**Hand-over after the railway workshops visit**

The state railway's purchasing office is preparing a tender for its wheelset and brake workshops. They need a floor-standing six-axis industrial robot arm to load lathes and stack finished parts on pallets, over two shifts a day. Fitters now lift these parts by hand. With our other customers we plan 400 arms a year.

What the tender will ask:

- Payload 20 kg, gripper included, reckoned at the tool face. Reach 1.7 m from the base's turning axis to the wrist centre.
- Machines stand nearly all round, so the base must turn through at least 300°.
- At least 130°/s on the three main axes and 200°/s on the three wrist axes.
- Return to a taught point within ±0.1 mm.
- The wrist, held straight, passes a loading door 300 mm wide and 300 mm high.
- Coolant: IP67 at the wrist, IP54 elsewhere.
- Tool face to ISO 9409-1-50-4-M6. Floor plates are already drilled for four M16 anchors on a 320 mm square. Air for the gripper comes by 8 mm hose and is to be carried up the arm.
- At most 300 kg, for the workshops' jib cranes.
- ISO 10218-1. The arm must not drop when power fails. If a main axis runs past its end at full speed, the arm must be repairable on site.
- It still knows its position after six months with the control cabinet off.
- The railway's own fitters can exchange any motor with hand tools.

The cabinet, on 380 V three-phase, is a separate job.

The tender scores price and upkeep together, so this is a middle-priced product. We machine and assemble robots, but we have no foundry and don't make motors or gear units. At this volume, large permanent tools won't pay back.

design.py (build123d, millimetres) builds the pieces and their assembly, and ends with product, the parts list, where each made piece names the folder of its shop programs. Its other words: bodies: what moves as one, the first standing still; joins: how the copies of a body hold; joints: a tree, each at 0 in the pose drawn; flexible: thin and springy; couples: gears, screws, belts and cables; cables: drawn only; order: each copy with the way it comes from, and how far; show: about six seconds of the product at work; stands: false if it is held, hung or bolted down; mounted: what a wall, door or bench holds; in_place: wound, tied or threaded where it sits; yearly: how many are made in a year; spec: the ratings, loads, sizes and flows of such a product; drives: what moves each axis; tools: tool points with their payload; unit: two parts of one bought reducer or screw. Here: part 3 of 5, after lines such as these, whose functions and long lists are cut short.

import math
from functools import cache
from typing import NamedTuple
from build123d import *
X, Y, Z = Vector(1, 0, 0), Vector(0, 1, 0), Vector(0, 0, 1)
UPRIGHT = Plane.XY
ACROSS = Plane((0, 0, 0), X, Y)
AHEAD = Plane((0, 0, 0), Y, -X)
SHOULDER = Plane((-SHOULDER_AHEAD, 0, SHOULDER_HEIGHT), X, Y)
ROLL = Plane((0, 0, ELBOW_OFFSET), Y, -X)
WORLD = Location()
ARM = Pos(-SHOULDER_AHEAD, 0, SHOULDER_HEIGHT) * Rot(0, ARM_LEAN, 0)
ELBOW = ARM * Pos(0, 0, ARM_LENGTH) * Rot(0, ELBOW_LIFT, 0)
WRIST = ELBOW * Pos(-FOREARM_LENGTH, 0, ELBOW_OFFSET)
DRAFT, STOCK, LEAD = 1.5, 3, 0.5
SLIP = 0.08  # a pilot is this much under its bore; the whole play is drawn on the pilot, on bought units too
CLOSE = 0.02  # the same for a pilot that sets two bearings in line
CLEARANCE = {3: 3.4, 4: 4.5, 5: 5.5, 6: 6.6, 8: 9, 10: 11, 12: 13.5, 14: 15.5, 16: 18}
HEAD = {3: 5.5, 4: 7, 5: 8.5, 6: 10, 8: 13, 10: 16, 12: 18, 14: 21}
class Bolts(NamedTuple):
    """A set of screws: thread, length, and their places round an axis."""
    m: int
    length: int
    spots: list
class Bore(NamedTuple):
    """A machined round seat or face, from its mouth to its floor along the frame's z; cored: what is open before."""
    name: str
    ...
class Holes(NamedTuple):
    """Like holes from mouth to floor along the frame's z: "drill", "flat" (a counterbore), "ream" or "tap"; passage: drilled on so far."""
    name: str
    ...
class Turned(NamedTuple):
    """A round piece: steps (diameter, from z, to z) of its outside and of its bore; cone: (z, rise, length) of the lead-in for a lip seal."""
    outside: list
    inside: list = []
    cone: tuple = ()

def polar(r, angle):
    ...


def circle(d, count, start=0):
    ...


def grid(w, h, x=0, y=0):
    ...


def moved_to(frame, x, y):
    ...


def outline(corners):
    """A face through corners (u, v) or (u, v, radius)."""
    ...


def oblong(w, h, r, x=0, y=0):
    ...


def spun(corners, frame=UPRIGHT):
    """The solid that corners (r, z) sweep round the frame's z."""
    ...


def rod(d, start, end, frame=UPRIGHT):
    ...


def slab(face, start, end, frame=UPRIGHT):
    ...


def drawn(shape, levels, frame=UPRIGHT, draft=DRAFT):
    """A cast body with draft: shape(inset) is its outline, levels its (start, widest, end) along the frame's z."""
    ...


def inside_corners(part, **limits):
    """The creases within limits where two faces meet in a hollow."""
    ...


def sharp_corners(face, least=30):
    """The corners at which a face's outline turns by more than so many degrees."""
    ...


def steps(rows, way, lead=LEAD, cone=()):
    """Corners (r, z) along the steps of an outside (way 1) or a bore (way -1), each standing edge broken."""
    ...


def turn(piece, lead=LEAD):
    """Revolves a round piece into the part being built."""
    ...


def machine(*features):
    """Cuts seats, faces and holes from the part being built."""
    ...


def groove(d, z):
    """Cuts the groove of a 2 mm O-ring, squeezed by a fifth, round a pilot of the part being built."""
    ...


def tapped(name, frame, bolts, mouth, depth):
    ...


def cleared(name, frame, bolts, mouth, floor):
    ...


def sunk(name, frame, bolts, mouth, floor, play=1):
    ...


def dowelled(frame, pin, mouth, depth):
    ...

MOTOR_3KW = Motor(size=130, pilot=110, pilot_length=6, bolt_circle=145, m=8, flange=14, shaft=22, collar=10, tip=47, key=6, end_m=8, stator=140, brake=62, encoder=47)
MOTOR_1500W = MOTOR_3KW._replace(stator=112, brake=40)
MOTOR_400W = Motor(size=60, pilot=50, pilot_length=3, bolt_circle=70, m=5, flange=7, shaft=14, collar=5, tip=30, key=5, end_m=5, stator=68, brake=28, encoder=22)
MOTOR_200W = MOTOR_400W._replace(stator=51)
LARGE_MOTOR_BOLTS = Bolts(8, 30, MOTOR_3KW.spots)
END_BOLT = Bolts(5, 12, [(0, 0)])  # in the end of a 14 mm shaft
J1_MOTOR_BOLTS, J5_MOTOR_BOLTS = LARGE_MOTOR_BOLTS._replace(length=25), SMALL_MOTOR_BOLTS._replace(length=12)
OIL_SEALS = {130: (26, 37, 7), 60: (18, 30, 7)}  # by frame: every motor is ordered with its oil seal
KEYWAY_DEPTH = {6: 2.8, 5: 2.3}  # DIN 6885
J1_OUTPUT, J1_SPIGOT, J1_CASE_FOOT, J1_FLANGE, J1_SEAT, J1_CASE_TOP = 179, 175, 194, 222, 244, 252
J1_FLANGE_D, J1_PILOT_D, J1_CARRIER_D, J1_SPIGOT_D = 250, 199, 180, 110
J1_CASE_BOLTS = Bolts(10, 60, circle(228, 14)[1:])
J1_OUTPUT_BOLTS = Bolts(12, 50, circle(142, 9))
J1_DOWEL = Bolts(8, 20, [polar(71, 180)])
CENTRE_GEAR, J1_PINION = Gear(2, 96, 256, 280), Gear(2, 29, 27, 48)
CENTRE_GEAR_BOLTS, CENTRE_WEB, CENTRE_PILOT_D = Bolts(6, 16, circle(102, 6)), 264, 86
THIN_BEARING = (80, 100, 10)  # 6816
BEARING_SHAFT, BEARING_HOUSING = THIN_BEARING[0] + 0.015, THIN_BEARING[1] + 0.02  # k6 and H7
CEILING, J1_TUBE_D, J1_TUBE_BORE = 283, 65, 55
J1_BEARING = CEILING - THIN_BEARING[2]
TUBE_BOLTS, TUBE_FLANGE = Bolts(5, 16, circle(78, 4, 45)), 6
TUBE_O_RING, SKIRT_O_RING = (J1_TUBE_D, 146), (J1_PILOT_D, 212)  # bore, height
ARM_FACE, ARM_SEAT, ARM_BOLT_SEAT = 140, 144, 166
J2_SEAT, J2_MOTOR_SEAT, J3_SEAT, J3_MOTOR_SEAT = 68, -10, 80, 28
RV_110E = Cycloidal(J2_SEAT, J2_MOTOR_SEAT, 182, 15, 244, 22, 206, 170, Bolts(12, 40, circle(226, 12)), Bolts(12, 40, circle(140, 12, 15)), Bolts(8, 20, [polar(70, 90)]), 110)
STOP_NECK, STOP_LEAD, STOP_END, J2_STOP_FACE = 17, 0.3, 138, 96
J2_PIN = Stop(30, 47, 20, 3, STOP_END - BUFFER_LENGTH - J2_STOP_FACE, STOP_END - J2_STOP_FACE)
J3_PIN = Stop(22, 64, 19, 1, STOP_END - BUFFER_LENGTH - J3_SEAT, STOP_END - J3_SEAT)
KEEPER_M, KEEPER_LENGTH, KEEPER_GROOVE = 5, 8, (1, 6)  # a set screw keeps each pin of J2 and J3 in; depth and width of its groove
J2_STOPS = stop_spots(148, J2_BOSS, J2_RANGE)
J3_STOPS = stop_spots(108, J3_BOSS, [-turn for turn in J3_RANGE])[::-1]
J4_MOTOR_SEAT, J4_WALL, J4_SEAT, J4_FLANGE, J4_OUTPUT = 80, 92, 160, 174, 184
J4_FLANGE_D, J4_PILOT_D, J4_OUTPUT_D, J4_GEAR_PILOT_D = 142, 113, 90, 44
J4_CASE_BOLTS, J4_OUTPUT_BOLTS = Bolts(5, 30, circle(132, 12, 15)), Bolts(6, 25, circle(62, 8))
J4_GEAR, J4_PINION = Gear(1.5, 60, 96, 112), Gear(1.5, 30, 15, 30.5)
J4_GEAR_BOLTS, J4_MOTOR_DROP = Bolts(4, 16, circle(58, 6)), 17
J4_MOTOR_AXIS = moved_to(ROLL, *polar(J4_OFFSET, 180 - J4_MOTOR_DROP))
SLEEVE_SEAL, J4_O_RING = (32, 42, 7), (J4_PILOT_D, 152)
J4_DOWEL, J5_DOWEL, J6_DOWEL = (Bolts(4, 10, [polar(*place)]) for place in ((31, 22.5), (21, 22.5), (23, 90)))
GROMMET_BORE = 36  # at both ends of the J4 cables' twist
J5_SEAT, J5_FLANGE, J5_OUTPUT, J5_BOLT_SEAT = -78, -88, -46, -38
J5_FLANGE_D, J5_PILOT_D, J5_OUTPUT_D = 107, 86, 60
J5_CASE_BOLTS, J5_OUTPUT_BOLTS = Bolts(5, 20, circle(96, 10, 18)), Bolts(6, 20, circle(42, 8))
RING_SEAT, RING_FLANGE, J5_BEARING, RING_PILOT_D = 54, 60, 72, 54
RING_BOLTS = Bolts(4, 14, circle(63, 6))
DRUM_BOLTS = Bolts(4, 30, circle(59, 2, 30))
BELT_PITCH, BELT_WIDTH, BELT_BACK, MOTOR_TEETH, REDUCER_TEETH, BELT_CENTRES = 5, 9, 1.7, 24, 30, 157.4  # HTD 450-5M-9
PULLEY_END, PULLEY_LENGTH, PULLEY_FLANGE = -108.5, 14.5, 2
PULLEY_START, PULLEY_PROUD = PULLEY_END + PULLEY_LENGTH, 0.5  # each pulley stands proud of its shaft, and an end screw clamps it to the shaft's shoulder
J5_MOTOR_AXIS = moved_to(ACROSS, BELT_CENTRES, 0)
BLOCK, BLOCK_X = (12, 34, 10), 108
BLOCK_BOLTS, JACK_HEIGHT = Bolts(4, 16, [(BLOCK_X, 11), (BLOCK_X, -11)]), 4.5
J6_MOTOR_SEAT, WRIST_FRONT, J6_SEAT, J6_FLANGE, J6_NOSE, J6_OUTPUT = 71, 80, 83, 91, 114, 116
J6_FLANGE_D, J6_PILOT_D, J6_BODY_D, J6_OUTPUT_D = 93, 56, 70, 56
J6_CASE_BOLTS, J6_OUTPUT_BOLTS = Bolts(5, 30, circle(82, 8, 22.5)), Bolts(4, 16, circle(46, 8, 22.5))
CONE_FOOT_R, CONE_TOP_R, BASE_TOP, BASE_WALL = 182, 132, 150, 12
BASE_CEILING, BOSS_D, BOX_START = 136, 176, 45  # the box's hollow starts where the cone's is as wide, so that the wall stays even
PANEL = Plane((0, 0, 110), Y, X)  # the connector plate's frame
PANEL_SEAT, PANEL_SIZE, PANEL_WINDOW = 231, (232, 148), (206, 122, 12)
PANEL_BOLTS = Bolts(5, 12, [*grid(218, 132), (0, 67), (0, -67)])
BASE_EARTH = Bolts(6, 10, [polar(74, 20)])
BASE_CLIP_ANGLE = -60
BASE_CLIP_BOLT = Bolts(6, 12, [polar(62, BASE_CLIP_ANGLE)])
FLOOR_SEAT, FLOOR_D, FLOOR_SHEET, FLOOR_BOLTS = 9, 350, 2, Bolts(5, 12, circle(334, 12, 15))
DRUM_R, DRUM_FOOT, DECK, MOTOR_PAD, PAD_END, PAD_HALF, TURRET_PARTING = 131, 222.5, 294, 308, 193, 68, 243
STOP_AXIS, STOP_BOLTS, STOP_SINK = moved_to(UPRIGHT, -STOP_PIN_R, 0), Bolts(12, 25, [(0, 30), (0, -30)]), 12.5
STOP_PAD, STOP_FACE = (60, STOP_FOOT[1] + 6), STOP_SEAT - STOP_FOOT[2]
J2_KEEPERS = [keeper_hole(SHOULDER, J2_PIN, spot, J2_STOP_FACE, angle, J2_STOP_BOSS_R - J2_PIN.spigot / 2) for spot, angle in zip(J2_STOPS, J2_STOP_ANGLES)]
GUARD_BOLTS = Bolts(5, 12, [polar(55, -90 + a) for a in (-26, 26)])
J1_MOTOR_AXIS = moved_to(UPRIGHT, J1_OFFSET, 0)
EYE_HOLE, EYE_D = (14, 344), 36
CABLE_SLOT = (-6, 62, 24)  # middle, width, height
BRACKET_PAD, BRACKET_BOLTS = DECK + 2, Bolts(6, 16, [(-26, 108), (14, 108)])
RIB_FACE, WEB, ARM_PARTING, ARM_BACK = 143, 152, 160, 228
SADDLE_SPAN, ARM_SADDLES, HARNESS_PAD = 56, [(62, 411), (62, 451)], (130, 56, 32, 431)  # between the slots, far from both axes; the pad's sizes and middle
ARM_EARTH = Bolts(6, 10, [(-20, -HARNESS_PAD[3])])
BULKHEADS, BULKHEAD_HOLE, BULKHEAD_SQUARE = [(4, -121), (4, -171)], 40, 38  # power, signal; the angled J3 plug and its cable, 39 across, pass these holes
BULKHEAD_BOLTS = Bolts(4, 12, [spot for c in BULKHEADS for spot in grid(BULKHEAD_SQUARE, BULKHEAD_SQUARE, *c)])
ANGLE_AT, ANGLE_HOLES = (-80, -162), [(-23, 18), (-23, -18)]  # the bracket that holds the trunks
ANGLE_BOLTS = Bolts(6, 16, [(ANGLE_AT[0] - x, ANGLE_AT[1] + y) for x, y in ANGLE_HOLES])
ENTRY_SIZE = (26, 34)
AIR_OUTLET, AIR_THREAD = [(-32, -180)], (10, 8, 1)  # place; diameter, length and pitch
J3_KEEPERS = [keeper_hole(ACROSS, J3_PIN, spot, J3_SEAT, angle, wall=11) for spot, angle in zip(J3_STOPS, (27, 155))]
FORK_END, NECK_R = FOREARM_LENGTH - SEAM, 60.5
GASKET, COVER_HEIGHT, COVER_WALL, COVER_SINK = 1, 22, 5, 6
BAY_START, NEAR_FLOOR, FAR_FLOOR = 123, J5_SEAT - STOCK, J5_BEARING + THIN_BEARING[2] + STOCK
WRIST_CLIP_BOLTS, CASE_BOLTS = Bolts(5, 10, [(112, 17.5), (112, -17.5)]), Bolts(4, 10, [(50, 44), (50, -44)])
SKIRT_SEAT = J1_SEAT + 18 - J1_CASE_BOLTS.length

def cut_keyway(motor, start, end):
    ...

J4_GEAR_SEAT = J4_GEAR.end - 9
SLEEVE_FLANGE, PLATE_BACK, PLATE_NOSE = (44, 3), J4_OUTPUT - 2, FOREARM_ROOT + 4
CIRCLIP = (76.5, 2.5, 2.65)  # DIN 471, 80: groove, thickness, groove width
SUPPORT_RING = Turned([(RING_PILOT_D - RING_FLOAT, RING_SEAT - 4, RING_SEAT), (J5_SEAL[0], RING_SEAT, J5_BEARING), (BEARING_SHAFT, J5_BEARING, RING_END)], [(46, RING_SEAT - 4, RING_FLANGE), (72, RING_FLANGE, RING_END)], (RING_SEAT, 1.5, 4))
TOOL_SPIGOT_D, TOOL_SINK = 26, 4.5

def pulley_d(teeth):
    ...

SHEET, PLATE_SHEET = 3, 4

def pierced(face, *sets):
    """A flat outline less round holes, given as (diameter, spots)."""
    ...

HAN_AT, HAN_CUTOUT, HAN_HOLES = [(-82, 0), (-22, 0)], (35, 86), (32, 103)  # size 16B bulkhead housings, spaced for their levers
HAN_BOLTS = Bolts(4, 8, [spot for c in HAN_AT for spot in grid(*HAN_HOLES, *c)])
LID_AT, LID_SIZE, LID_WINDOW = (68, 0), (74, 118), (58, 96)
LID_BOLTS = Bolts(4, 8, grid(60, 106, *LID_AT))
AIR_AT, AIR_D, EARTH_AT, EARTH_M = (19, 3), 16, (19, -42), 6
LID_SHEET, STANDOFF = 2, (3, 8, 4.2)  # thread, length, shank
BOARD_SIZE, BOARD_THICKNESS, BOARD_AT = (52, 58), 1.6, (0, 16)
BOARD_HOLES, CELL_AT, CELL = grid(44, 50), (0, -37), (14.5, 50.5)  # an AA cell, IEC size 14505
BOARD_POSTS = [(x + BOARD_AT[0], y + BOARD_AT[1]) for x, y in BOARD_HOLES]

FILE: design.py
HOLDER_POSTS = [(CELL_AT[0] + x, CELL_AT[1] + 15) for x in (-20, 20)]


def battery_lid_outline():
    return pierced(oblong(*LID_SIZE, 5), (CLEARANCE[LID_BOLTS.m], [(x - LID_AT[0], y) for x, y in LID_BOLTS.spots]))


def make_battery_lid():
    with BuildPart() as p:
        extrude(pierced(battery_lid_outline(), (STANDOFF[2], BOARD_POSTS + HOLDER_POSTS)), LID_SHEET, dir=Z)
    return p.part


def make_lid_gasket():
    with BuildPart() as p:
        with BuildSketch():
            add(battery_lid_outline())
            RectangleRounded(*LID_WINDOW, 4, mode=Mode.SUBTRACT)
        extrude(amount=GASKET)
    return p.part


def make_battery_board():
    with BuildPart() as p:
        extrude(pierced(oblong(*BOARD_SIZE, 2), (3.2, BOARD_HOLES)), BOARD_THICKNESS, dir=Z)
    return p.part


def floor_outline():
    return pierced(Face(Wire.make_circle(FLOOR_D / 2)), (CLEARANCE[FLOOR_BOLTS.m], FLOOR_BOLTS.spots))


def make_floor_plate():
    with BuildPart() as p:
        extrude(floor_outline(), FLOOR_SHEET, dir=Z)
    return p.part


def make_floor_gasket():
    with BuildPart() as p:
        extrude(pierced(floor_outline(), (2 * (CONE_FOOT_R - 2 * BASE_WALL), [(0, 0)])), GASKET, dir=Z)
    return p.part


BRACKET_WIDTH, BRACKET_START, BRACKET_END, BRACKET_SHEET = 76, 94, 218, 5
BRACKET_SADDLE = Bolts(5, 35, [(CABLE_SLOT[0] + s * SADDLE_SPAN / 2, BRACKET_END - 12) for s in (1, -1)])
TURRET_EARTH = Bolts(6, 10, [(22, 146)])
BRACKET_HOLES = [tapped(name, UPRIGHT, bolts, BRACKET_SHEET, -BRACKET_SHEET - 2) for name, bolts in (("saddle screw", BRACKET_SADDLE), ("earth screw", TURRET_EARTH))]


def bracket_outline():
    return pierced(oblong(BRACKET_WIDTH, BRACKET_END - BRACKET_START, 8, CABLE_SLOT[0], (BRACKET_END + BRACKET_START) / 2), (CLEARANCE[BRACKET_BOLTS.m], BRACKET_BOLTS.spots))


def make_cable_bracket():
    with BuildPart() as p:
        extrude(bracket_outline(), BRACKET_SHEET, dir=Z)
        machine(*BRACKET_HOLES)
    return p.part


ANGLE_FOOT, ANGLE_LEG, ANGLE_WIDTH, ANGLE_SHEET, ANGLE_SADDLE = 36, 148, 68, 4, 140  # bent to a radius of one thickness

ELBOW_SADDLE_BOLTS = BRACKET_SADDLE._replace(spots=[(s * SADDLE_SPAN / 2, 0) for s in (1, -1)])
ANGLE_THREADS = tapped("saddle screw", Plane((0, 0, ANGLE_SADDLE), Y, X), ELBOW_SADDLE_BOLTS, 0, -ANGLE_SHEET - 2)


def make_elbow_bracket():
    t = ANGLE_SHEET
    with BuildPart() as p:
        extrude(Plane.XZ * outline([(-ANGLE_FOOT, 0), (0, 0, 2 * t), (0, ANGLE_LEG), (-t, ANGLE_LEG), (-t, t, t), (-ANGLE_FOOT, t)]), ANGLE_WIDTH / 2, both=True)
        fillet([e for e in p.edges() if abs(e.length - t) < 0.01 and (e.center().X < 1 - ANGLE_FOOT or e.center().Z > ANGLE_LEG - 1)], t)
        machine(Holes("screw hole", UPRIGHT, ANGLE_HOLES, "flat", CLEARANCE[ANGLE_BOLTS.m], t, 0), ANGLE_THREADS)
    return p.part


TRUNKS = [(-13.5, 0, 14), (1.3, 0, 11), (13, 3, 8), (16, -4.5, 4)]  # power, signal, air and the earth wire across J2: place across and down a saddle, diameter
SADDLE_AXIS, SADDLE_WIDTH, SADDLE_GRIP, LINER = 14, 12, 0.8, (46, 19)  # two halves close so much under their rubber liner
LINER_LENGTH = 20  # it stands out at both ends, and eases the lines into their bends
SADDLE_HOLES = [Holes("screw hole", Plane((0, 0, SADDLE_WIDTH / 2), X, Y), [(s * SADDLE_SPAN / 2, 0) for s in (1, -1)], "drill", CLEARANCE[BRACKET_SADDLE.m], SADDLE_AXIS, -1)]


def saddle_outline():
    length = SADDLE_SPAN / 2 + 6
    with BuildSketch() as s:
        add(outline([(-length, 0), (length, 0), (length, SADDLE_AXIS, 1), (-length, SADDLE_AXIS, 1)]))
        SlotOverall(*(size - SADDLE_GRIP for size in LINER), mode=Mode.SUBTRACT)
    return s.face()


def make_saddle_half():
    with BuildPart() as p:
        extrude(saddle_outline(), SADDLE_WIDTH, dir=Z)
        machine(*SADDLE_HOLES)
    return p.part


GROMMET_SQUEEZE, GROMMET_SHEET, SLIT = 1, 8, 0.4


def make_grip(face, lines, thickness=GROMMET_SHEET, upright=False):
    """Rubber round lines (x, y, diameter). Each is laid in through a slit, outward or along y; squeezed into its seat, the rubber closes on them."""
    with BuildPart() as p:
        with BuildSketch():
            add(face)
            for x, y, d in lines:
                with Locations(Pos(x, y) * Rot(0, 0, math.copysign(90, y) if upright else math.degrees(math.atan2(y, x)))):
                    Circle(d / 2, mode=Mode.SUBTRACT)
                    Rectangle(60, SLIT, align=(Align.MIN, Align.CENTER), mode=Mode.SUBTRACT)
        extrude(amount=thickness)
    return p.part


def make_round_grip(bore, lines):
    return make_grip(Face(Wire.make_circle((bore + GROMMET_SQUEEZE) / 2)), lines)


def make_saddle_liner():
    return make_grip(SlotOverall(*LINER).face(), TRUNKS, LINER_LENGTH, upright=True)


ENTRY_CABLES = [(-6.5, 7.5, 6), (-6.5, -9, 6), (5.5, 7.5, 7), (5, -8, 9)]  # J4 encoder, J3 encoder, J4 power, J3 power: across, up, diameter


def make_cable_entry():
    return make_grip(oblong(*(size + GROMMET_SQUEEZE for size in ENTRY_SIZE), 5.5), ENTRY_CABLES, upright=True)


FOREARM_CABLES = [(-5, 5, 7), (-5, -5, 6), (5, 5, 7), (5, -5, 6)]  # power and encoder of J5 and J6: across, down, diameter


def make_forearm_grommet():
    return make_round_grip(GROMMET_BORE, FOREARM_CABLES)


# The two flat cables of J6 cross J5 like a clock spring: back to back, two turns between a drum on the wrist and a case on the fork.
# J5's 135 degrees each way neither draw them tight on the drum nor spread them all onto the case, and they bend to no less than ten thicknesses.
RIBBON, COIL_MIDDLE, COIL_TURNS, COIL_EXIT = (2, 14), 99.5, 2, 60  # thickness and width; y; the angle at which they leave both drum and case
COIL_FLOOR, COIL_ROOF, COIL_WALL = COIL_MIDDLE - RIBBON[1] / 2 - 1, COIL_MIDDLE + RIBBON[1] / 2 + 1, 2
COIL_HUB_R, COIL_CASE_R, HUB_BORE, POST_D, RIBBON_PLAY, MOULD_DRAFT = 20, 51.5, 20, 8, 0.5, 1
COIL_FILLET = COIL_WALL / 2  # at the roots of the drum's hub and pilot; the cables run just above it
COIL_START, COIL_END = COIL_HUB_R + RIBBON[0], COIL_CASE_R - RIBBON[0] - RIBBON_PLAY
TAIL = Plane((*polar(COIL_END, COIL_EXIT), 0), (*polar(1, COIL_EXIT - 90), 0), Z)
TAIL_LENGTH, GRIP_START, GRIP_WIDTH, CASE_FOOT = 48, 38, 13, (12, 3)  # the foot's width and thickness
SHUT_OFF = 4  # degrees by which the tail's window leans, where the mould's halves shut on each other


def make_ring_grommet():
    with BuildPart() as p:
        add(make_round_grip(SUPPORT_RING.inside[1][0], [(0, RIBBON[0], RIBBON[0]), *[(*spot, POST_D) for spot in DRUM_BOLTS.spots]]))
        with BuildSketch():
            RectangleRounded(2 * RIBBON[0], RIBBON[1], 0.5)
        extrude(amount=GROMMET_SHEET, mode=Mode.SUBTRACT)
    return p.part


DRUM_SEAT, DRUM_RIM = RING_SEAT + 1 + DRUM_BOLTS.length, COIL_CASE_R - 1


def drum_screw_holes():
    hole, head = CLEARANCE[DRUM_BOLTS.m] / 2, HEAD[DRUM_BOLTS.m] / 2 + 0.5
    return [spun([(0, RING_FLANGE), (hole, RING_FLANGE), (hole + 0.25, DRUM_SEAT), (head, DRUM_SEAT), (head + 0.15, COIL_FLOOR), (0, COIL_FLOOR)], moved_to(UPRIGHT, *spot)) for spot in DRUM_BOLTS.spots]


def make_coil_drum():
    """Centred in the support ring, on two posts. The cables come up its bore, and a curved slot leads them onto the hub and drives them round."""
    under, pilot, foot = COIL_FLOOR - COIL_WALL, SUPPORT_RING.inside[1][0] / 2 - 0.2, DRUM_SEAT - COIL_WALL
    with BuildSketch() as hub:
        with BuildLine(mode=Mode.PRIVATE):
            way = CenterArc(polar(COIL_START / 2, COIL_EXIT), COIL_START / 2, COIL_EXIT - 10, 170)
        Circle(COIL_HUB_R + 1)
        Circle(COIL_HUB_R - COIL_WALL - 0.5, mode=Mode.SUBTRACT)
        SlotArc(way, 2 * (RIBBON[0] + COIL_WALL) + RIBBON_PLAY)
        Circle(COIL_HUB_R, mode=Mode.INTERSECT)
        SlotArc(way, 2 * RIBBON[0] + RIBBON_PLAY, mode=Mode.SUBTRACT)
        Circle(HUB_BORE / 2 + COIL_FILLET + 0.5, mode=Mode.SUBTRACT)
        fillet(hub.vertices().sort_by_distance(polar(COIL_HUB_R - COIL_WALL, 2 * COIL_EXIT))[0], COIL_FILLET + 0.2)
        fillet(sharp_corners(hub.face(), 5), 0.7)
    with BuildPart() as p:
        with BuildSketch(Plane.XY.offset(under)):
            Circle(DRUM_RIM)
            Circle(HUB_BORE / 2, mode=Mode.SUBTRACT)
        extrude(amount=COIL_WALL)
        extrude(Plane.XY.offset(COIL_FLOOR) * hub.sketch, RIBBON[1] + 1, taper=MOULD_DRAFT)
        add(spun([(pilot - COIL_WALL, under), (pilot - COIL_WALL + 0.2, foot), (pilot - 0.2 - LEAD, foot), (pilot - 0.2, foot + LEAD), (pilot, under)]))
        fillet(inside_corners(p, z=(under, COIL_FLOOR)), COIL_FILLET)
        post = [(0, RING_FLANGE), (POST_D / 2 - LEAD, RING_FLANGE), (POST_D / 2, RING_FLANGE + LEAD), (POST_D / 2 + 0.4, foot - 1), (POST_D / 2 + 1.6, foot + 1), (POST_D / 2 + 1.8, under), (0, under)]
        add([spun(post, moved_to(UPRIGHT, *spot)) for spot in DRUM_BOLTS.spots])
        add(drum_screw_holes(), mode=Mode.SUBTRACT)
    return p.part


def coil_outline(by):
    """The cup, its tail and the pocket for the grip, so far inside the coil case's inner wall."""
    with BuildSketch() as s:
        Circle(COIL_CASE_R - by)
        add(TAIL * outline(grid(GRIP_START + 2, 2 * (RIBBON[0] + RIBBON_PLAY - by), GRIP_START / 2 + 1)))
        add(TAIL * oblong(GROMMET_SHEET - 2 * by, GRIP_WIDTH - 2 * by, 1 - by, GRIP_START + GROMMET_SHEET / 2))
        fillet(sharp_corners(s.face()), COIL_WALL + 0.5 + by)
    return s.face()


def coil_room():
    with BuildPart() as p:
        add(drawn(coil_outline, (FAR_FLOOR, FAR_FLOOR, COIL_ROOF), draft=MOULD_DRAFT))
        fillet(p.faces().sort_by(Axis.Z)[-1].edges(), 0.5)
        add(drawn(lambda i: TAIL * outline(grid(3 * COIL_WALL + 2 * i, 2 * (RIBBON[0] + i) + RIBBON_PLAY, TAIL_LENGTH)), (FAR_FLOOR, COIL_ROOF, COIL_ROOF), draft=SHUT_OFF))
    return p.part


def make_coil_case():
    """A smooth cup over the coil. The cables leave on a tangent through its tail, which squeezes the rubber grip onto them."""
    with BuildPart() as p:
        add(drawn(lambda i: coil_outline(i - COIL_WALL), (FAR_FLOOR, FAR_FLOOR, COIL_ROOF + COIL_WALL), draft=MOULD_DRAFT))
        fillet(p.faces().sort_by(Axis.Z)[-1].edges(), 1)
        with BuildSketch(Plane.XY.offset(FAR_FLOOR)):
            for x, y in CASE_BOLTS.spots:
                SlotCenterPoint((0.85 * x, 0.85 * y), (x, y), CASE_FOOT[0])
        extrude(amount=CASE_FOOT[1], taper=MOULD_DRAFT)
        add(coil_room(), mode=Mode.SUBTRACT)
        machine(cleared("screw hole", UPRIGHT, CASE_BOLTS, FAR_FLOOR + CASE_FOOT[1], FAR_FLOOR))
    return p.part


def make_coil_grip():
    with BuildPart() as p:
        with BuildSketch():
            RectangleRounded(GRIP_WIDTH + GROMMET_SQUEEZE, COIL_ROOF - FAR_FLOOR, 1, align=(Align.CENTER, Align.MIN))
            with Locations((0, COIL_MIDDLE - RIBBON[1] / 2 - FAR_FLOOR)):
                Rectangle(2 * RIBBON[0], 2 * RIBBON[1], align=(Align.CENTER, Align.MIN), mode=Mode.SUBTRACT)
        extrude(amount=GROMMET_SHEET)
    return p.part


TUBE_CABLES = [(-14, -6, 14), (-4, 7, 11), (5, 17, 8), (13, 7, 10), (19, -3, 6), (0, -14, 10), (12, -8, 6)]  # the three trunks, then power and encoder of J1 and J2: x, y, diameter
GUARD_D, GUARD_BORE, GUARD_THROAT, GUARD_RIM = J1_TUBE_BORE + 1, 51, 44, 36
GUARD_FOOT, GUARD_LIP, GROMMET_FOOT, GUARD_TOP = 124, 2, 245, DECK + 4


def make_harness_grommet():
    return make_round_grip(GUARD_BORE, TUBE_CABLES)


def make_cable_guard():
    """Lines the fixed J1 tube and turns with the turret, so that the lines lie still on its rounded mouth."""
    slope, bore, throat, outside = math.tan(math.radians(MOULD_DRAFT)), GUARD_BORE / 2, GUARD_THROAT / 2, GUARD_D / 2
    with BuildPart() as p:
        with BuildSketch(Plane.XY.offset(DECK)) as flange:
            Circle(GUARD_RIM)
            for x, y in GUARD_BOLTS.spots:
                SlotCenterPoint((x * 0.75, y * 0.75), (x, y), 14)
            fillet(flange.vertices().filter_by(lambda v: abs(math.hypot(v.X, v.Y) - GUARD_RIM) < 0.01 and v.Y < -1), 2)
        extrude(amount=GUARD_TOP - DECK, taper=MOULD_DRAFT)
        add(spun([(0, GUARD_FOOT), (outside - (DECK - GUARD_FOOT) * slope, GUARD_FOOT), (outside, DECK, 1), (outside + 2, DECK), (0, DECK + 1)]))
        revolve(Plane.XZ * outline([(0, GUARD_FOOT), (throat + GUARD_LIP, GUARD_FOOT), (throat, GUARD_FOOT + GUARD_LIP), (throat + (GROMMET_FOOT - GUARD_FOOT) * slope, GROMMET_FOOT), (bore, GROMMET_FOOT, 0.8),
                                    (bore + (GUARD_TOP - GROMMET_FOOT) * slope, GUARD_TOP, 5), (GUARD_RIM, GUARD_TOP), (0, GUARD_TOP + 5)]), Axis.Z, mode=Mode.SUBTRACT)
        machine(cleared("screw hole", UPRIGHT, GUARD_BOLTS, GUARD_TOP, DECK))
    return p.part


# ================================================================ bought units
def keyed(motor, start, end):
    """A shaft's parallel key, on +x."""
    top = motor.shaft / 2 + KEYWAY_DEPTH[motor.key] - 0.3
    return slab(oblong(end - start, motor.key, motor.key / 2 - 0.1, (start + end) / 2), motor.shaft / 4, top, Plane((0, 0, 0), Z, X))


MOTOR_FLUTES, MOTOR_FLUTE_R = (22, 31), 1.2  # two pairs of flutes leave ribs along each side of a 60 frame: the span of each pair


def motor_frame(motor, notch):
    with BuildSketch() as s:
        RectangleRounded(motor.size, motor.size, motor.size / 6 + 0.5)
        if notch:
            with Locations(*grid(motor.size, motor.size)):
                RectangleRounded(motor.size * 0.36, motor.size * 0.36, motor.m / 2, mode=Mode.SUBTRACT)
        if notch and motor.size == 60:
            with Locations(*[spot for span in MOTOR_FLUTES for spot in grid(motor.size, span) + grid(span, motor.size)]):
                Circle(MOTOR_FLUTE_R, mode=Mode.SUBTRACT)
    return s.face()


def power_socket(motor):
    """Where the power plug sits on a motor."""
    return Plane((motor.size / 2 + (25 if motor.size > 60 else 4), 0, 19 - motor.stator if motor.size > 60 else -28), Z, X)


def encoder_socket(motor):
    return Plane((56 if motor.size > 60 else motor.size / 2 + 4, 0, -motor.stator - motor.brake - motor.encoder * (0.62 if motor.size > 60 else 0.5)), Z, X)


BULKHEAD, BULKHEAD_FLANGE, PLUG_HEIGHT = (BULKHEAD_HOLE - 1, 16, 12), (48, 3), 30  # diameter and length behind the flange, height before it; side, thickness
MOTOR_COUPLING, POWER_COUPLING, SIGNAL_COUPLING, COUPLING = 23, 31, 25, (7, 1)  # three threads, so that no plug fits another's socket; their length and pitch
LATCH = (12, 4, 0.4)  # latching nose: width, height, barb


def socket_nose(thread, frame=UPRIGHT, play=0):
    """What a plug goes over: a coupling thread of this diameter or, without one, a square nose with a barb."""
    if thread:
        r, top = thread / 2, COUPLING[0] + play
        return spun([(0, -1), (r, -1), (r, top - LEAD), (r - LEAD, top), (0, top)], frame)
    width, height, barb = LATCH
    half = [(width / 2 + play, -1), (width / 2 + play, height / 2), (width / 2 + barb + play, height / 2), (width / 2 + play, height + play)]
    return slab(outline(half + [(-u, v) for u, v in half[::-1]]), -width / 2 - play, width / 2 + play, Plane(frame.origin, frame.y_dir, frame.x_dir))


@cache
def make_stator(motor):
    socket, (_, seal_d, seal_width) = power_socket(motor), OIL_SEALS[motor.size]
    with BuildPart() as p:
        add([slab(motor_frame(motor, False), -motor.flange, 0), slab(motor_frame(motor, True), -motor.stator, -motor.flange)])
        add(spun([(0, -1), *steps([(motor.pilot - SLIP, -1, motor.pilot_length)], 1), (0, motor.pilot_length)]))
        add(spun([(0, -motor.stator), (motor.size * 0.28, -motor.stator), (motor.size * 0.28, -motor.flange - 4), (motor.shaft / 2 + 2.05, -motor.flange - 4), (motor.shaft / 2 + 2.05, motor.pilot_length), (0, motor.pilot_length)]), mode=Mode.SUBTRACT)
        add([rod(36, -28, 0, socket) if motor.size > 60 else slab(oblong(22, 16, 2), -5, 0, socket), socket_nose(MOTOR_COUPLING * (motor.size > 60), socket)])
        machine(Holes("screw hole", UPRIGHT, motor.spots, "flat", CLEARANCE[motor.m], 0, -motor.flange))
        add(rod(seal_d, motor.pilot_length - seal_width, motor.pilot_length), mode=Mode.SUBTRACT)
    return p.part


@cache
def make_brake(motor):
    back = -motor.stator - motor.brake
    with BuildPart() as p:
        add(slab(motor_frame(motor, True), back, -motor.stator))
        if motor.size > 60:
            add(slab(oblong(20, 44, 3, motor.size / 2 + 5), max(back + 4, -motor.stator - 45), -motor.stator - 6))
        add(rod(motor.shaft + 4.1, back, -motor.stator), mode=Mode.SUBTRACT)
    return p.part


@cache
def make_encoder(motor):
    front = -motor.stator - motor.brake
    back, socket = front - motor.encoder, encoder_socket(motor)
    with BuildPart() as p:
        if motor.size > 60:
            add(spun([(0, front), (44, front), (43, back, 4), (0, back)]))
            add([slab(Rot(0, 0, a) * outline(grid(10, 3.5, 43)), back, front - 5) for a in range(42, 320, 12)], mode=Mode.SUBTRACT)
            add(slab(oblong(36, 38, 3, 38), back + 2, front))
        else:
            add([slab(motor_frame(motor, True), back, front), slab(oblong(16, 16, 2), -5, 0, socket)])
        add(socket_nose(MOTOR_COUPLING * (motor.size > 60), socket))
        add(rod(motor.shaft + 4.1, front - motor.encoder / 2, front), mode=Mode.SUBTRACT)
    return p.part


def shaft_thread(motor):
    return Holes("end screw", UPRIGHT, [(0, 0)], "tap", motor.end_m, motor.tip, motor.tip - 2.5 * motor.end_m)


@cache
def make_rotor(motor):
    journal, drum = motor.shaft + 4, round(motor.size * 0.54)
    with BuildPart() as p:
        turn(Turned([(journal, 1 - motor.stator - motor.brake - motor.encoder / 2, 0.2 - motor.stator), (drum, 0.2 - motor.stator, -motor.flange - 4.2), (journal, -motor.flange - 4.2, motor.collar), (motor.shaft - 0.01, motor.collar, motor.tip)]), 0.3)
        add(keyed(motor, motor.collar + 2, motor.tip - 2))
        machine(shaft_thread(motor))
    return p.part


def make_round_plug(d, length, thread=MOTOR_COUPLING):
    with BuildPart() as p:
        turn(Turned([(d, 0, length)]), 1)
        add(socket_nose(thread, play=2), mode=Mode.SUBTRACT)
    return p.part


def make_block_plug(length):
    with BuildPart() as p:
        extrude(oblong(length, 15, 1), 11, dir=Z)
        add(socket_nose(0, play=0.1), mode=Mode.SUBTRACT)
    return p.part


def make_unit(piece, *features, seal=None, pilot_seal=None):
    """One ring of a bought reducer; its O-ring grooves: seal as (middle diameter, z) in a face, pilot_seal as (bore, z)."""
    with BuildPart() as p:
        turn(piece)
        machine(*features)
        if seal:
            add(spun(grid(2.7, 3, seal[0] / 2, seal[1])), mode=Mode.SUBTRACT)
        if pilot_seal:
            groove(*pilot_seal)
    return p.part


def through(frame, bolts, start, end):
    return Holes("bolt hole", frame, bolts.spots, "flat", CLEARANCE[bolts.m], start, end)


J1_OUTPUT_THREADS, CENTRE_THREADS = tapped("", UPRIGHT, J1_OUTPUT_BOLTS, J1_OUTPUT, 24), tapped("", UPRIGHT, CENTRE_GEAR_BOLTS, CENTRE_GEAR.start, -9.5)
J1_CASE_SEAL, J1_OUTPUT_SEAL = (J1_PILOT_D + 7, J1_SEAT), (J1_SPIGOT_D + 8, J1_OUTPUT)


def make_j1_case():
    bore = J1_CARRIER_D - 4
    return make_unit(Turned([(J1_PILOT_D - SLIP, J1_CASE_FOOT, J1_FLANGE), (J1_FLANGE_D, J1_FLANGE, J1_SEAT), (J1_PILOT_D - SLIP, J1_SEAT, J1_CASE_TOP)], [(bore + 0.1, J1_CASE_FOOT, J1_SEAT - 0.9), (bore - 16, J1_SEAT - 0.9, J1_CASE_TOP)]),
                     through(UPRIGHT, J1_CASE_BOLTS, J1_FLANGE, J1_SEAT), seal=J1_CASE_SEAL, pilot_seal=SKIRT_O_RING)


def make_j1_carrier():
    return make_unit(Turned([(J1_SPIGOT_D - SLIP, J1_SPIGOT, J1_OUTPUT), (J1_CARRIER_D, J1_OUTPUT, J1_CASE_FOOT - 0.1), (J1_CARRIER_D - 4, J1_CASE_FOOT - 0.1, J1_SEAT - 1)], [(71, J1_SPIGOT, 214.9), (CENTRE_PILOT_D + 0.1, 214.9, J1_SEAT - 1)], (J1_OUTPUT, 2.5, 6)),
                     J1_OUTPUT_THREADS, dowelled(UPRIGHT, J1_DOWEL, J1_OUTPUT, 11), seal=J1_OUTPUT_SEAL)


def make_j1_input():
    top = CENTRE_GEAR.start
    return make_unit(Turned([(CENTRE_PILOT_D, 215, top - 11), (116, top - 11, top), (CENTRE_PILOT_D - SLIP, top, J1_BEARING), (BEARING_SHAFT, J1_BEARING, CEILING)], [(70, 215, CEILING)]), CENTRE_THREADS)


def cycloidal_seals(unit):
    return (unit.pilot + 7, unit.seat), (2 * math.hypot(*unit.output_bolts.spots[0]) - 24, ARM_SEAT)


def cycloidal_threads(unit):
    return tapped("", UPRIGHT, unit.output_bolts, ARM_SEAT, -21)


def make_cycloidal_case(unit):
    start, flange = unit.seat - unit.pilot_length, unit.seat + unit.flange_length
    return make_unit(Turned([(unit.pilot - SLIP, start, unit.seat), (unit.flange, unit.seat, flange), (unit.body, flange, ARM_FACE - 4)], [(unit.output - 30, start, start + 5), (unit.output + 0.1, start + 5, ARM_FACE - 4)]),
                     through(UPRIGHT, unit.case_bolts, unit.seat, flange), seal=cycloidal_seals(unit)[0])


def make_cycloidal_output(unit):
    start = unit.seat - unit.pilot_length + 5.1
    return make_unit(Turned([(unit.output - SLIP, start, ARM_SEAT)], [(44, start, 100), (30.2, 100, ARM_SEAT)]), cycloidal_threads(unit), dowelled(UPRIGHT, unit.dowel, ARM_SEAT, -11), seal=cycloidal_seals(unit)[1])


def input_end(unit):
    """Where the input gear ends, measured from the motor's face."""
    return MOTOR_3KW.tip - 16 + unit.input_screw


def make_cycloidal_input(unit):
    motor, end = MOTOR_3KW, input_end(unit)
    with BuildPart() as p:
        turn(Turned([(42, motor.collar, motor.tip + 10), (26, motor.tip + 10, end - 18), (30, end - 18, end)], [(motor.shaft, motor.collar, motor.tip + 1), (CLEARANCE[motor.end_m], motor.tip + 1, end)]))
        cut_keyway(motor, 0, motor.tip + 1)
    return p.part


J4_OUTPUT_THREADS, J4_INPUT_THREADS = tapped("", UPRIGHT, J4_OUTPUT_BOLTS, J4_OUTPUT, -12), tapped("", UPRIGHT, J4_GEAR_BOLTS, J4_GEAR.end, 9)


def make_j4_case():
    return make_unit(Turned([(J4_PILOT_D - SLIP, 138, J4_SEAT), (J4_FLANGE_D, J4_SEAT, J4_FLANGE), (112, J4_FLANGE, PLATE_BACK - 1)], [(50.1, 138, 148), (J4_OUTPUT_D + 0.1, 148, PLATE_BACK - 1)]), through(UPRIGHT, J4_CASE_BOLTS, J4_SEAT, J4_FLANGE), pilot_seal=J4_O_RING)


def make_j4_output():
    return make_unit(Turned([(J4_OUTPUT_D - SLIP, 148.1, J4_OUTPUT)], [(50.1, 148.1, 168), (SLEEVE_SEAL[0] + 0.1, 168, J4_OUTPUT)]), J4_OUTPUT_THREADS, dowelled(UPRIGHT, J4_DOWEL, J4_OUTPUT, -5))


def make_j4_input():
    return make_unit(Turned([(J4_GEAR_PILOT_D - SLIP, J4_GEAR_SEAT + 1, J4_GEAR.end), (68, J4_GEAR.end, J4_GEAR.end + 14), (50, J4_GEAR.end + 14, 167.9)], [(36, J4_GEAR_SEAT + 1, 167.9)]), J4_INPUT_THREADS)


J5_OUTPUT_THREADS, J5_INPUT_THREAD = tapped("", UPRIGHT, J5_OUTPUT_BOLTS, J5_OUTPUT, -14), tapped("", UPRIGHT, END_BOLT, PULLEY_END + PULLEY_PROUD, 12)


def make_j5_case():
    return make_unit(Turned([(70, J5_FLANGE - 4, J5_FLANGE), (J5_FLANGE_D, J5_FLANGE, J5_SEAT), (J5_PILOT_D - CLOSE, J5_SEAT, J5_OUTPUT - 3)], [(18.1, J5_FLANGE - 4, -84), (J5_OUTPUT_D + 0.1, -84, J5_OUTPUT - 3)]), through(UPRIGHT, J5_CASE_BOLTS, J5_FLANGE, J5_SEAT))


def make_j5_output():
    with BuildPart() as p:
        turn(Turned([(J5_OUTPUT_D - CLOSE, -83.9, J5_OUTPUT)]))
        machine(Bore("", UPRIGHT, 52, -83.9, -66), J5_OUTPUT_THREADS, dowelled(UPRIGHT, J5_DOWEL, J5_OUTPUT, -5))
    return p.part


def make_j5_input():
    with BuildPart() as p:
        turn(Turned([(MOTOR_400W.shaft - 0.01, PULLEY_END + PULLEY_PROUD, PULLEY_START), (18, PULLEY_START, -83.9), (51.8, -83.9, -66.1)]), 0.3)
        add(keyed(MOTOR_400W, PULLEY_END + PULLEY_PROUD + 1, PULLEY_START - 1))
        machine(J5_INPUT_THREAD)
    return p.part


J6_OUTPUT_THREADS, J6_SINK = tapped("", UPRIGHT, J6_OUTPUT_BOLTS, J6_OUTPUT, -10), 3


J6_CASE_SEAL = (J6_PILOT_D + 6, J6_SEAT)


def make_j6_case():
    return make_unit(Turned([(J6_PILOT_D - SLIP, J6_SEAT - 5, J6_SEAT), (J6_FLANGE_D - 1, J6_SEAT, J6_FLANGE), (J6_BODY_D, J6_FLANGE, J6_NOSE)], [(40.2, J6_SEAT - 5, J6_FLANGE), (J6_OUTPUT_D + 0.1, J6_FLANGE, J6_NOSE)]),
                     through(UPRIGHT, J6_CASE_BOLTS, J6_SEAT, J6_FLANGE), sunk("", UPRIGHT, J6_CASE_BOLTS, J6_FLANGE, J6_FLANGE - J6_SINK, 0.3), Holes("", UPRIGHT, circle(J6_BODY_D - 3, 16), "flat", 6, J6_NOSE, J6_NOSE - 3), seal=J6_CASE_SEAL)


def make_j6_output():
    return make_unit(Turned([(J6_OUTPUT_D, J6_FLANGE + 0.1, J6_OUTPUT)], [(40.2, J6_FLANGE + 0.1, 102), (TOOL_SPIGOT_D, 102, J6_OUTPUT)]), J6_OUTPUT_THREADS, dowelled(UPRIGHT, J6_DOWEL, J6_OUTPUT, -5))


def make_j6_input():
    motor = MOTOR_200W
    with BuildPart() as p:
        turn(Turned([(26, motor.collar, 12), (40, 12, motor.tip + 0.5)], [(motor.shaft, motor.collar, motor.tip + 0.5)]))
        cut_keyway(motor, 0, motor.tip + 1)
    return p.part


def make_ring(bore, outside, length, lead=0.3):
    with BuildPart() as p:
        turn(Turned([(outside, 0, length)], [(bore, 0, length)]), lead)
    return p.part


def make_bearing_ring(outer):
    bore, outside, width = THIN_BEARING
    with BuildPart() as p:
        add(make_ring(outside - 6.5, outside, width, 0.6) if outer else make_ring(bore, bore + 6, width, 0.6))
        if outer:
            add(spun(grid(4.2, width - 2, bore / 2 + 5.15, width / 2)))
    return p.part


def make_lip_seal(bore, outside, width):
    # Drawn as fitted: loose, its rim is 0.3 larger and its lip 1 smaller
    r, R = bore / 2, outside / 2
    with BuildPart() as p:
        revolve(Plane.XZ * outline([(r + 1, 0), (R, 0), (R, width), (R - 1.5, width), (R - 1.5, 1.5), (r + 2, 1.5), (r + 2, width - 1), (r + 0.6, width - 1), (r, width - 2.5)]), Axis.Z)
    return p.part


@cache
def make_o_ring(middle, cord=2):
    return Solid.make_torus(middle / 2, cord / 2)


@cache
def make_screw(m, length, head="cap"):
    """ISO 4762 cap screw, ISO 7380 button head or ISO 4017 hexagon bolt, bearing on z = 0."""
    tip, socket = min(0.12 * m, 0.6), {3: 2.5, 4: 3, 5: 4, 6: 5, 8: 6, 10: 8, 12: 10, 14: 12}[m]
    with BuildPart() as p:
        shank = [(0, -length), (m / 2 - tip, -length), (m / 2, tip - length), (m / 2, 0)]
        if head == "cap":
            revolve(Plane.XZ * outline([*shank, (HEAD[m] / 2, 0), (HEAD[m] / 2, 0.9 * m), (HEAD[m] / 2 - 0.1 * m, m), (0, m)]), Axis.Z)
            add(slab(outline(circle(socket / math.cos(math.pi / 6), 6)), 0.45 * m, m), mode=Mode.SUBTRACT)
        elif head == "button":
            r = {3: 2.85, 4: 3.8, 5: 4.75, 6: 5.25, 8: 7}[m]
            revolve(Plane.XZ * outline([*shank, (r, 0), (r, 0.08 * m), (0.9 * r, 0.22 * m), (0.45 * r, 0.55 * m), (0, 0.55 * m)]), Axis.Z)
            add(slab(outline(circle(0.7 * m, 6)), 0.2 * m, m), mode=Mode.SUBTRACT)
        else:
            revolve(Plane.XZ * outline([*shank, (0, 0)]), Axis.Z)
            add(slab(outline(circle(HEAD[m] / math.cos(math.pi / 6), 6)), 0, 0.7 * m))
    return p.part


def make_nut(m, height, flats):
    with BuildPart() as p:
        extrude(outline(circle(flats / math.cos(math.pi / 6), 6)), height, dir=Z)
        add(rod(m, 0, height), mode=Mode.SUBTRACT)
    return p.part


def make_set_screw(m, length):
    with BuildPart() as p:
        revolve(Plane.XZ * outline([(0, -length), (0.38 * m, -length), (m / 2, 0.12 * m - length), (m / 2, 0), (0, 0)]), Axis.Z)
        add(slab(outline(circle(0.58 * m, 6)), -2, 0), mode=Mode.SUBTRACT)
    return p.part


def make_dowel(pin):
    with BuildPart() as p:
        turn(Turned([(pin.m, 0, pin.length)]), 0.6)
    return p.part


AIR_BORE, UNION_THREAD, TEE_HEIGHT = 6, 14, 40


def make_air_inlet():
    with BuildPart() as p:
        turn(Turned([(AIR_D, -UNION_THREAD, 0), (15, 0, 16)]))
        extrude(outline(circle(22, 6, 30)), 6, dir=Z)
        add(rod(AIR_BORE, -UNION_THREAD, 16), mode=Mode.SUBTRACT)
    return p.part


def make_air_outlet():
    """A run tee: its stud stands in a blind hole, the hose enters its top, and the tool's hose its branch."""
    branch = Plane((0, 0, 18), X, -Y)
    with BuildPart() as p:
        turn(Turned([(AIR_THREAD[0], -AIR_THREAD[1], 0), (15, 0, TEE_HEIGHT)]))
        extrude(outline(circle(19.6, 6)), 6, dir=Z)
        add(rod(14, 0, 23, branch))
        add([rod(AIR_BORE, -AIR_THREAD[1], TEE_HEIGHT), rod(AIR_BORE - 1, 0, 23, branch)], mode=Mode.SUBTRACT)
    return p.part


LUG_THICKNESS, LUG_REACH, LUG_BARREL = 0.8, 11.5, 10


def make_earth_lug():
    with BuildPart() as p:
        with BuildSketch():
            Circle(6)
            add(oblong(LUG_REACH + 3, 6, 2, (LUG_REACH + 3) / 2))
            Circle(3.2, mode=Mode.SUBTRACT)
        extrude(amount=LUG_THICKNESS)
        add(rod(5, 0, LUG_BARREL, moved_to(UPRIGHT, LUG_REACH, 0)))
    return p.part


def make_bulkhead_socket(thread):
    d, length, height = BULKHEAD
    side_length, thickness = BULKHEAD_FLANGE
    with BuildPart() as p:
        turn(Turned([(d, -length, 0), (thread + 2, 0, height)]))
        add([slab(oblong(side_length, side_length, 4), 0, thickness), socket_nose(thread, Plane.XY.offset(height))])
        machine(Holes("", UPRIGHT, grid(BULKHEAD_SQUARE, BULKHEAD_SQUARE), "flat", CLEARANCE[BULKHEAD_BOLTS.m], thickness, 0))
    return p.part


def make_trunk_plug(thread):
    return make_round_plug(thread + 6, PLUG_HEIGHT, thread)


CLIP_WALL, CLIP_WIDTH = 2, 15
BASE_CLIP, WRIST_CLIP, INLINE_LENGTH = (GUARD_BORE, 35), (15, 15.5), 44  # DIN 3016 clips: bore, and from the screw to its middle


def clip_middle(clip):
    return Plane((clip[1], 0, clip[0] / 2 + CLIP_WALL), X, Y)


def make_clip(clip, m):
    with BuildPart() as p:
        add([rod(clip[0] + 2 * CLIP_WALL, -CLIP_WIDTH / 2, CLIP_WIDTH / 2, clip_middle(clip)), slab(outline(grid(clip[1] + 6, CLIP_WIDTH, clip[1] / 2 - 3)), 0, CLIP_WALL)])
        add([rod(clip[0], -CLIP_WIDTH, CLIP_WIDTH, clip_middle(clip)), rod(CLEARANCE[m], 0, CLIP_WALL)], mode=Mode.SUBTRACT)
    return p.part


def make_inline_coupling():
    """A plug and its socket, mated and locked."""
    with BuildPart() as p:
        turn(Turned([(WRIST_CLIP[0], -INLINE_LENGTH / 2, INLINE_LENGTH / 2)]), 1.5)
    return p.part


def make_eye_plug():
    with BuildPart() as p:
        revolve(Plane.XZ * outline([(0, 2.5), (EYE_D / 2 + 2, 2.5), (EYE_D / 2 + 3.5, 1), (EYE_D / 2 + 3.5, 0), (EYE_D / 2 + 0.25, 0), (EYE_D / 2 + 0.25, -11), (EYE_D / 2 - 1, -12), (EYE_D / 2 - 2, -12), (EYE_D / 2 - 2, 0.5), (0, 0.5)]), Axis.Z)
    return p.part


def make_belt():
    small, large = pulley_d(MOTOR_TEETH) / 2, pulley_d(REDUCER_TEETH) / 2
    lean = math.degrees(math.acos((large - small) / BELT_CENTRES))

    def loop(out):
        with BuildSketch() as s:
            with BuildLine():
                a, b = CenterArc((0, 0), large + out, lean, 360 - 2 * lean), CenterArc((BELT_CENTRES, 0), small + out, -lean, 2 * lean)
                Line(a @ 1, b @ 0)
                Line(b @ 1, a @ 0)
            make_face()
        return s.face()
    with BuildPart() as p:
        extrude(loop(BELT_BACK), BELT_WIDTH, dir=Z)
        extrude(loop(0.02), BELT_WIDTH, dir=Z, mode=Mode.SUBTRACT)
    return p.part


HAN_FLANGE, HAN_HEIGHT, HAN_BACK, HAN_LEVERS = 4, 29, 20, 57


def make_heavy_connector():
    with BuildPart() as p:
        add([slab(oblong(43, 113, 4), 0, HAN_FLANGE), slab(oblong(40, 93, 4), HAN_FLANGE, HAN_HEIGHT), slab(oblong(HAN_CUTOUT[0] - 1, HAN_CUTOUT[1] - 2, 2), -HAN_BACK, 0)])
        add([slab(oblong(HAN_LEVERS, 20, 2, 0, y), 15, HAN_HEIGHT - 2) for y in (-37.5, 37.5)])
        add(slab(oblong(34, 80, 2), 12, HAN_HEIGHT), mode=Mode.SUBTRACT)
        add([rod(2.5, 12, 24, moved_to(UPRIGHT, x, y)) for x in (-8, 8) for y in range(-28, 29, 8)])
        machine(Holes("", UPRIGHT, grid(*HAN_HOLES), "flat", CLEARANCE[HAN_BOLTS.m], HAN_FLANGE, 0))
    return p.part


HOLDER = (56, 17, 18)


def make_battery():
    length, width, height = HOLDER
    with BuildPart() as p:
        add([slab(oblong(length, 29, 2, 0, -5.5), 0, 2), slab(oblong(length, width, 2), 0, height)])
        add(slab(outline(grid(CELL[1], width + 2)), height / 2, height), mode=Mode.SUBTRACT)
        add(rod(CELL[0], -CELL[1] / 2, CELL[1] / 2, Plane((0, 0, height / 2 + 1), Y, X)))
        machine(Holes("", UPRIGHT, [(x - CELL_AT[0], CELL_AT[1] - y) for x, y in HOLDER_POSTS], "flat", CLEARANCE[STANDOFF[0]], 2, 0))
    return p.part


def make_circlip():
    with BuildPart() as p:
        add(make_ring(CIRCLIP[0], CIRCLIP[0] + 13, CIRCLIP[1], 0))
        add(slab(outline(grid(30, 8, 40)), 0, CIRCLIP[1]), mode=Mode.SUBTRACT)
    return p.part

# ================================================================ places
def on(link, frame, z=0, way=1, spot=(0, 0), angle=0):
    """A place at height z of a link's frame, with its own z along the frame's (way 1) or against it (-1)."""
    return link * Plane(frame.from_local_coords((*spot, z)), frame.x_dir, frame.z_dir * way).location * Rot(0, 0, angle)


def point(place, x=0, y=0, z=0):
    return [round(v, 3) for v in (place * Pos(x, y, z)).position]


def heading(place, x=0, y=0, z=1):
    return [round(v, 5) for v in ((place * Pos(x, y, z)).position - place.position).normalized()]


def rounded(corners, r):
    """Points and directions along corners (x, y, z), each rounded with radius r."""
    spots = [Vector(*c) for c in corners]
    ways = [(b - a).normalized() for a, b in zip(spots, spots[1:])]
    out = [(spots[0], ways[0])]
    for spot, a, b in zip(spots[1:], ways, ways[1:]):
        reach = r * math.tan(math.radians(a.get_angle(b)) / 2)
        out += [(spot - a * reach, a), (spot + b * reach, b)]
    out.append((spots[-1], ways[-1]))
    return [p for p, q in zip(out, out[1:]) if (q[0] - p[0]).dot(p[1]) > 1] + out[-1:]


def bundle(corners, r):
    """Planes across a bundle that hangs from the J1 axis along corners, without twist."""
    planes = [Plane(corners[0], X, -Z)]
    for spot, way in rounded(corners, r)[1:]:
        last = planes[-1]
        planes.append(Plane(spot, last.x_dir - (last.z_dir + way) * (last.x_dir.dot(way) / (1 + last.z_dir.dot(way))), way))
    return planes


J2_AXIS, J3_AXIS, J4_AXIS, J5_AXIS, J6_AXIS = on(WORLD, SHOULDER), on(ELBOW, ACROSS), on(ELBOW, ROLL), on(WRIST, ACROSS), on(WRIST, AHEAD)
J1_MOTOR = on(WORLD, J1_MOTOR_AXIS, MOTOR_PAD, -1)
J2_MOTOR = on(WORLD, SHOULDER, J2_MOTOR_SEAT, angle=-90)
J3_MOTOR = on(ELBOW, ACROSS, J3_MOTOR_SEAT)
J4_MOTOR = on(ELBOW, J4_MOTOR_AXIS, J4_MOTOR_SEAT, angle=180)
J5_MOTOR = on(WRIST, J5_MOTOR_AXIS, J5_SEAT, -1)
J6_MOTOR = on(WRIST, AHEAD, J6_MOTOR_SEAT)
MOTORS = {"J1": (J1_MOTOR, MOTOR_3KW), "J2": (J2_MOTOR, MOTOR_3KW), "J3": (J3_MOTOR, MOTOR_1500W), "J4": (J4_MOTOR, MOTOR_400W), "J5": (J5_MOTOR, MOTOR_400W), "J6": (J6_MOTOR, MOTOR_200W)}
J4_WAVE = J4_AXIS * Rot(0, 0, 180 - J4_MOTOR_DROP)
J4_ROTOR = J4_MOTOR * Rot(0, 0, 180 - J4_MOTOR_DROP + 180 / J4_PINION.teeth)
MOTOR_PULLEY, REDUCER_PULLEY = on(WRIST, J5_MOTOR_AXIS, PULLEY_START, -1), on(WRIST, ACROSS, PULLEY_END)
TENSION_BLOCK = on(WRIST, ACROSS, J5_SEAT, -1, (BLOCK_X, 0))
JACK = Plane((0, 0, JACK_HEIGHT), Y, -X)
JACK_BOLT = Bolts(4, 25, [(0, 0)])
PLATE_BEHIND = PANEL_SEAT + GASKET
PLATE_FACE = PLATE_BEHIND + PLATE_SHEET
LID = on(WORLD, PANEL, PLATE_FACE + GASKET, 1, LID_AT)
EARTH_LUGS = [on(WORLD, PANEL, PLATE_BEHIND, -1, EARTH_AT, 180), on(WORLD, PANEL, PLATE_BEHIND - LUG_THICKNESS, -1, EARTH_AT), on(WORLD, UPRIGHT, BASE_CEILING, -1, BASE_EARTH.spots[0]),
              on(WORLD, UPRIGHT, BRACKET_PAD + BRACKET_SHEET, 1, TURRET_EARTH.spots[0]), on(ARM, ACROSS, ARM_BACK, 1, ARM_EARTH.spots[0])]
POST_TOP = LID_SHEET - STANDOFF[1]
ARM_SADDLE_PLACES = [on(ARM, ACROSS, ARM_BACK, 1, (x, -z)) for x, z in ARM_SADDLES]
TURRET_SADDLE = Pos(CABLE_SLOT[0], BRACKET_SADDLE.spots[0][1], BRACKET_PAD + BRACKET_SHEET)
ELBOW_BRACKET = on(ELBOW, ACROSS, J3_SEAT, 1, ANGLE_AT, 180)
ELBOW_SADDLE = on(ELBOW_BRACKET, ANGLE_THREADS.frame, -ANGLE_SHEET, -1)
SADDLES = [TURRET_SADDLE, *ARM_SADDLE_PLACES, ELBOW_SADDLE]
LINERS = [on(place, Plane((0, 0, SADDLE_AXIS), X, Y * way)) for place, way in zip(SADDLES, (1, -1, -1, 1))]  # z along the lines, toward the elbow
J1_STOP_PLACE = on(WORLD, STOP_AXIS, STOP_FACE, -1)
J2_STOP_PLACES, J3_STOP_PLACES = [on(WORLD, SHOULDER, J2_STOP_FACE, 1, spot) for spot in J2_STOPS], [on(ELBOW, ACROSS, J3_SEAT, 1, spot) for spot in J3_STOPS]
KEEPER_PLACES = [on(link, hole.frame, pin.spigot / 2 - KEEPER_GROOVE[0] + KEEPER_LENGTH) for link, pin, holes in ((WORLD, J2_PIN, J2_KEEPERS), (ELBOW, J3_PIN, J3_KEEPERS)) for hole in holes]
POWER_SOCKET, SIGNAL_SOCKET = (on(ELBOW, ACROSS, J3_SEAT, 1, spot) for spot in BULKHEADS)
BASE_CLIP_PLACE = on(WORLD, UPRIGHT, BASE_CEILING, -1, BASE_CLIP_BOLT.spots[0], -BASE_CLIP_ANGLE)
# The base clip squeezes two harness grommets, from 52 to 51, onto all seven lines: J1's twist ends there, short of the connectors.
CLIP_ENDS = [point(on(BASE_CLIP_PLACE, clip_middle(BASE_CLIP)), 0, 0, z) for z in (34, -GROMMET_SHEET)]
BASE_LOOP = bundle([(0, 0, GUARD_FOOT + 20), (0, 0, 29), (-71, 126, 29), (-153, 1, 52), *CLIP_ENDS], 57)
CLIP_GROMMETS = [Plane(BASE_LOOP[-1].origin, BASE_LOOP[-1].x_dir, -BASE_LOOP[-1].z_dir).offset(k * GROMMET_SHEET) for k in (0, 1)]
WRIST_CLIP_PLACES = [on(WRIST, ACROSS, FAR_FLOOR, 1, spot, math.copysign(90, spot[1])) for spot in WRIST_CLIP_BOLTS.spots]
FORK_GROMMET, RING_GROMMET = FORK_END - GROMMET_SHEET, RING_FLANGE + RING_BOLTS.m
LARGE_WASHER, SMALL_WASHER = (9, 28, 3), (5.5, 18, 2)  # DIN 440
SLIDE_WASHER = (5.3, 10, 1)  # ISO 7089
ONE = [(0, 0)]

# Screws are of class 12.9, tightened as 8.8 where they bear on aluminium or run in it; the A356 castings are T6. Each screw gets medium threadlocker,
# which also seals those in through holes; flange faces without an O-ring or gasket get liquid gasket. Neither is drawn
# Screws: body, link, frame, set, height of the face that the head bears on, side of the head, kind of head.
SCREWS = {
    "J1 carrier bolt": ("base", WORLD, UPRIGHT, J1_OUTPUT_BOLTS, BASE_CEILING + 13, -1, "cap"),
    "Cable tube screw": ("base", WORLD, UPRIGHT, TUBE_BOLTS, BASE_CEILING - TUBE_FLANGE, -1, "cap"),
    "Panel screw": ("base", WORLD, PANEL, PANEL_BOLTS, PLATE_FACE, 1, "cap"),
    "Connector screw": ("base", WORLD, PANEL, HAN_BOLTS, PLATE_FACE + HAN_FLANGE, 1, "cap"),
    "Lid screw": ("base", WORLD, PANEL, LID_BOLTS, PLATE_FACE + GASKET + LID_SHEET, 1, "button"),
    "Earth bolt": ("base", WORLD, PANEL, Bolts(EARTH_M, 12, [EARTH_AT]), PLATE_FACE, 1, "cap"),
    "Base earth screw": ("base", WORLD, UPRIGHT, BASE_EARTH, BASE_CEILING - LUG_THICKNESS, -1, "cap"),
    "Base clip screw": ("base", WORLD, UPRIGHT, BASE_CLIP_BOLT, BASE_CEILING - CLIP_WALL, -1, "cap"),
    "Floor screw": ("base", WORLD, UPRIGHT, FLOOR_BOLTS, FLOOR_SEAT - GASKET - FLOOR_SHEET, -1, "button"),
    "Board screw": ("base", LID, UPRIGHT, Bolts(3, 6, BOARD_POSTS), POST_TOP - BOARD_THICKNESS, -1, "button"),
    "Battery screw": ("base", LID, UPRIGHT, Bolts(3, 6, HOLDER_POSTS), POST_TOP - 2, -1, "button"),
    "J1 case bolt": ("turret", WORLD, UPRIGHT, J1_CASE_BOLTS, SKIRT_SEAT, -1, "cap"),
    "Centre gear screw": ("J1 centre gear", WORLD, UPRIGHT, CENTRE_GEAR_BOLTS, CENTRE_WEB, 1, "cap"),
    "J1 motor screw": ("turret", J1_MOTOR, UPRIGHT, J1_MOTOR_BOLTS, -MOTOR_3KW.flange, -1, "cap"),
    "J1 pinion screw": ("J1 rotor", J1_MOTOR, UPRIGHT, Bolts(8, 20, ONE), J1_PINION.end + LARGE_WASHER[2], 1, "button"),
    "Bracket screw": ("turret", WORLD, UPRIGHT, BRACKET_BOLTS, BRACKET_PAD + BRACKET_SHEET, 1, "button"),
    "Turret saddle screw": ("turret", WORLD, UPRIGHT, BRACKET_SADDLE, BRACKET_PAD + BRACKET_SHEET + 2 * SADDLE_AXIS, 1, "cap"),
    "Turret earth screw": ("turret", WORLD, UPRIGHT, TURRET_EARTH, BRACKET_PAD + BRACKET_SHEET + LUG_THICKNESS, 1, "cap"),
    "Guard screw": ("turret", WORLD, UPRIGHT, GUARD_BOLTS, GUARD_TOP, 1, "button"),
    "J1 stop screw": ("turret", WORLD, STOP_AXIS, STOP_BOLTS, STOP_FACE + STOP_SINK, -1, "cap"),
    "J2 case bolt": ("turret", WORLD, SHOULDER, RV_110E.case_bolts, J2_SEAT + RV_110E.flange_length, 1, "cap"),
    "J2 motor screw": ("turret", J2_MOTOR, UPRIGHT, LARGE_MOTOR_BOLTS, -MOTOR_3KW.flange, -1, "cap"),
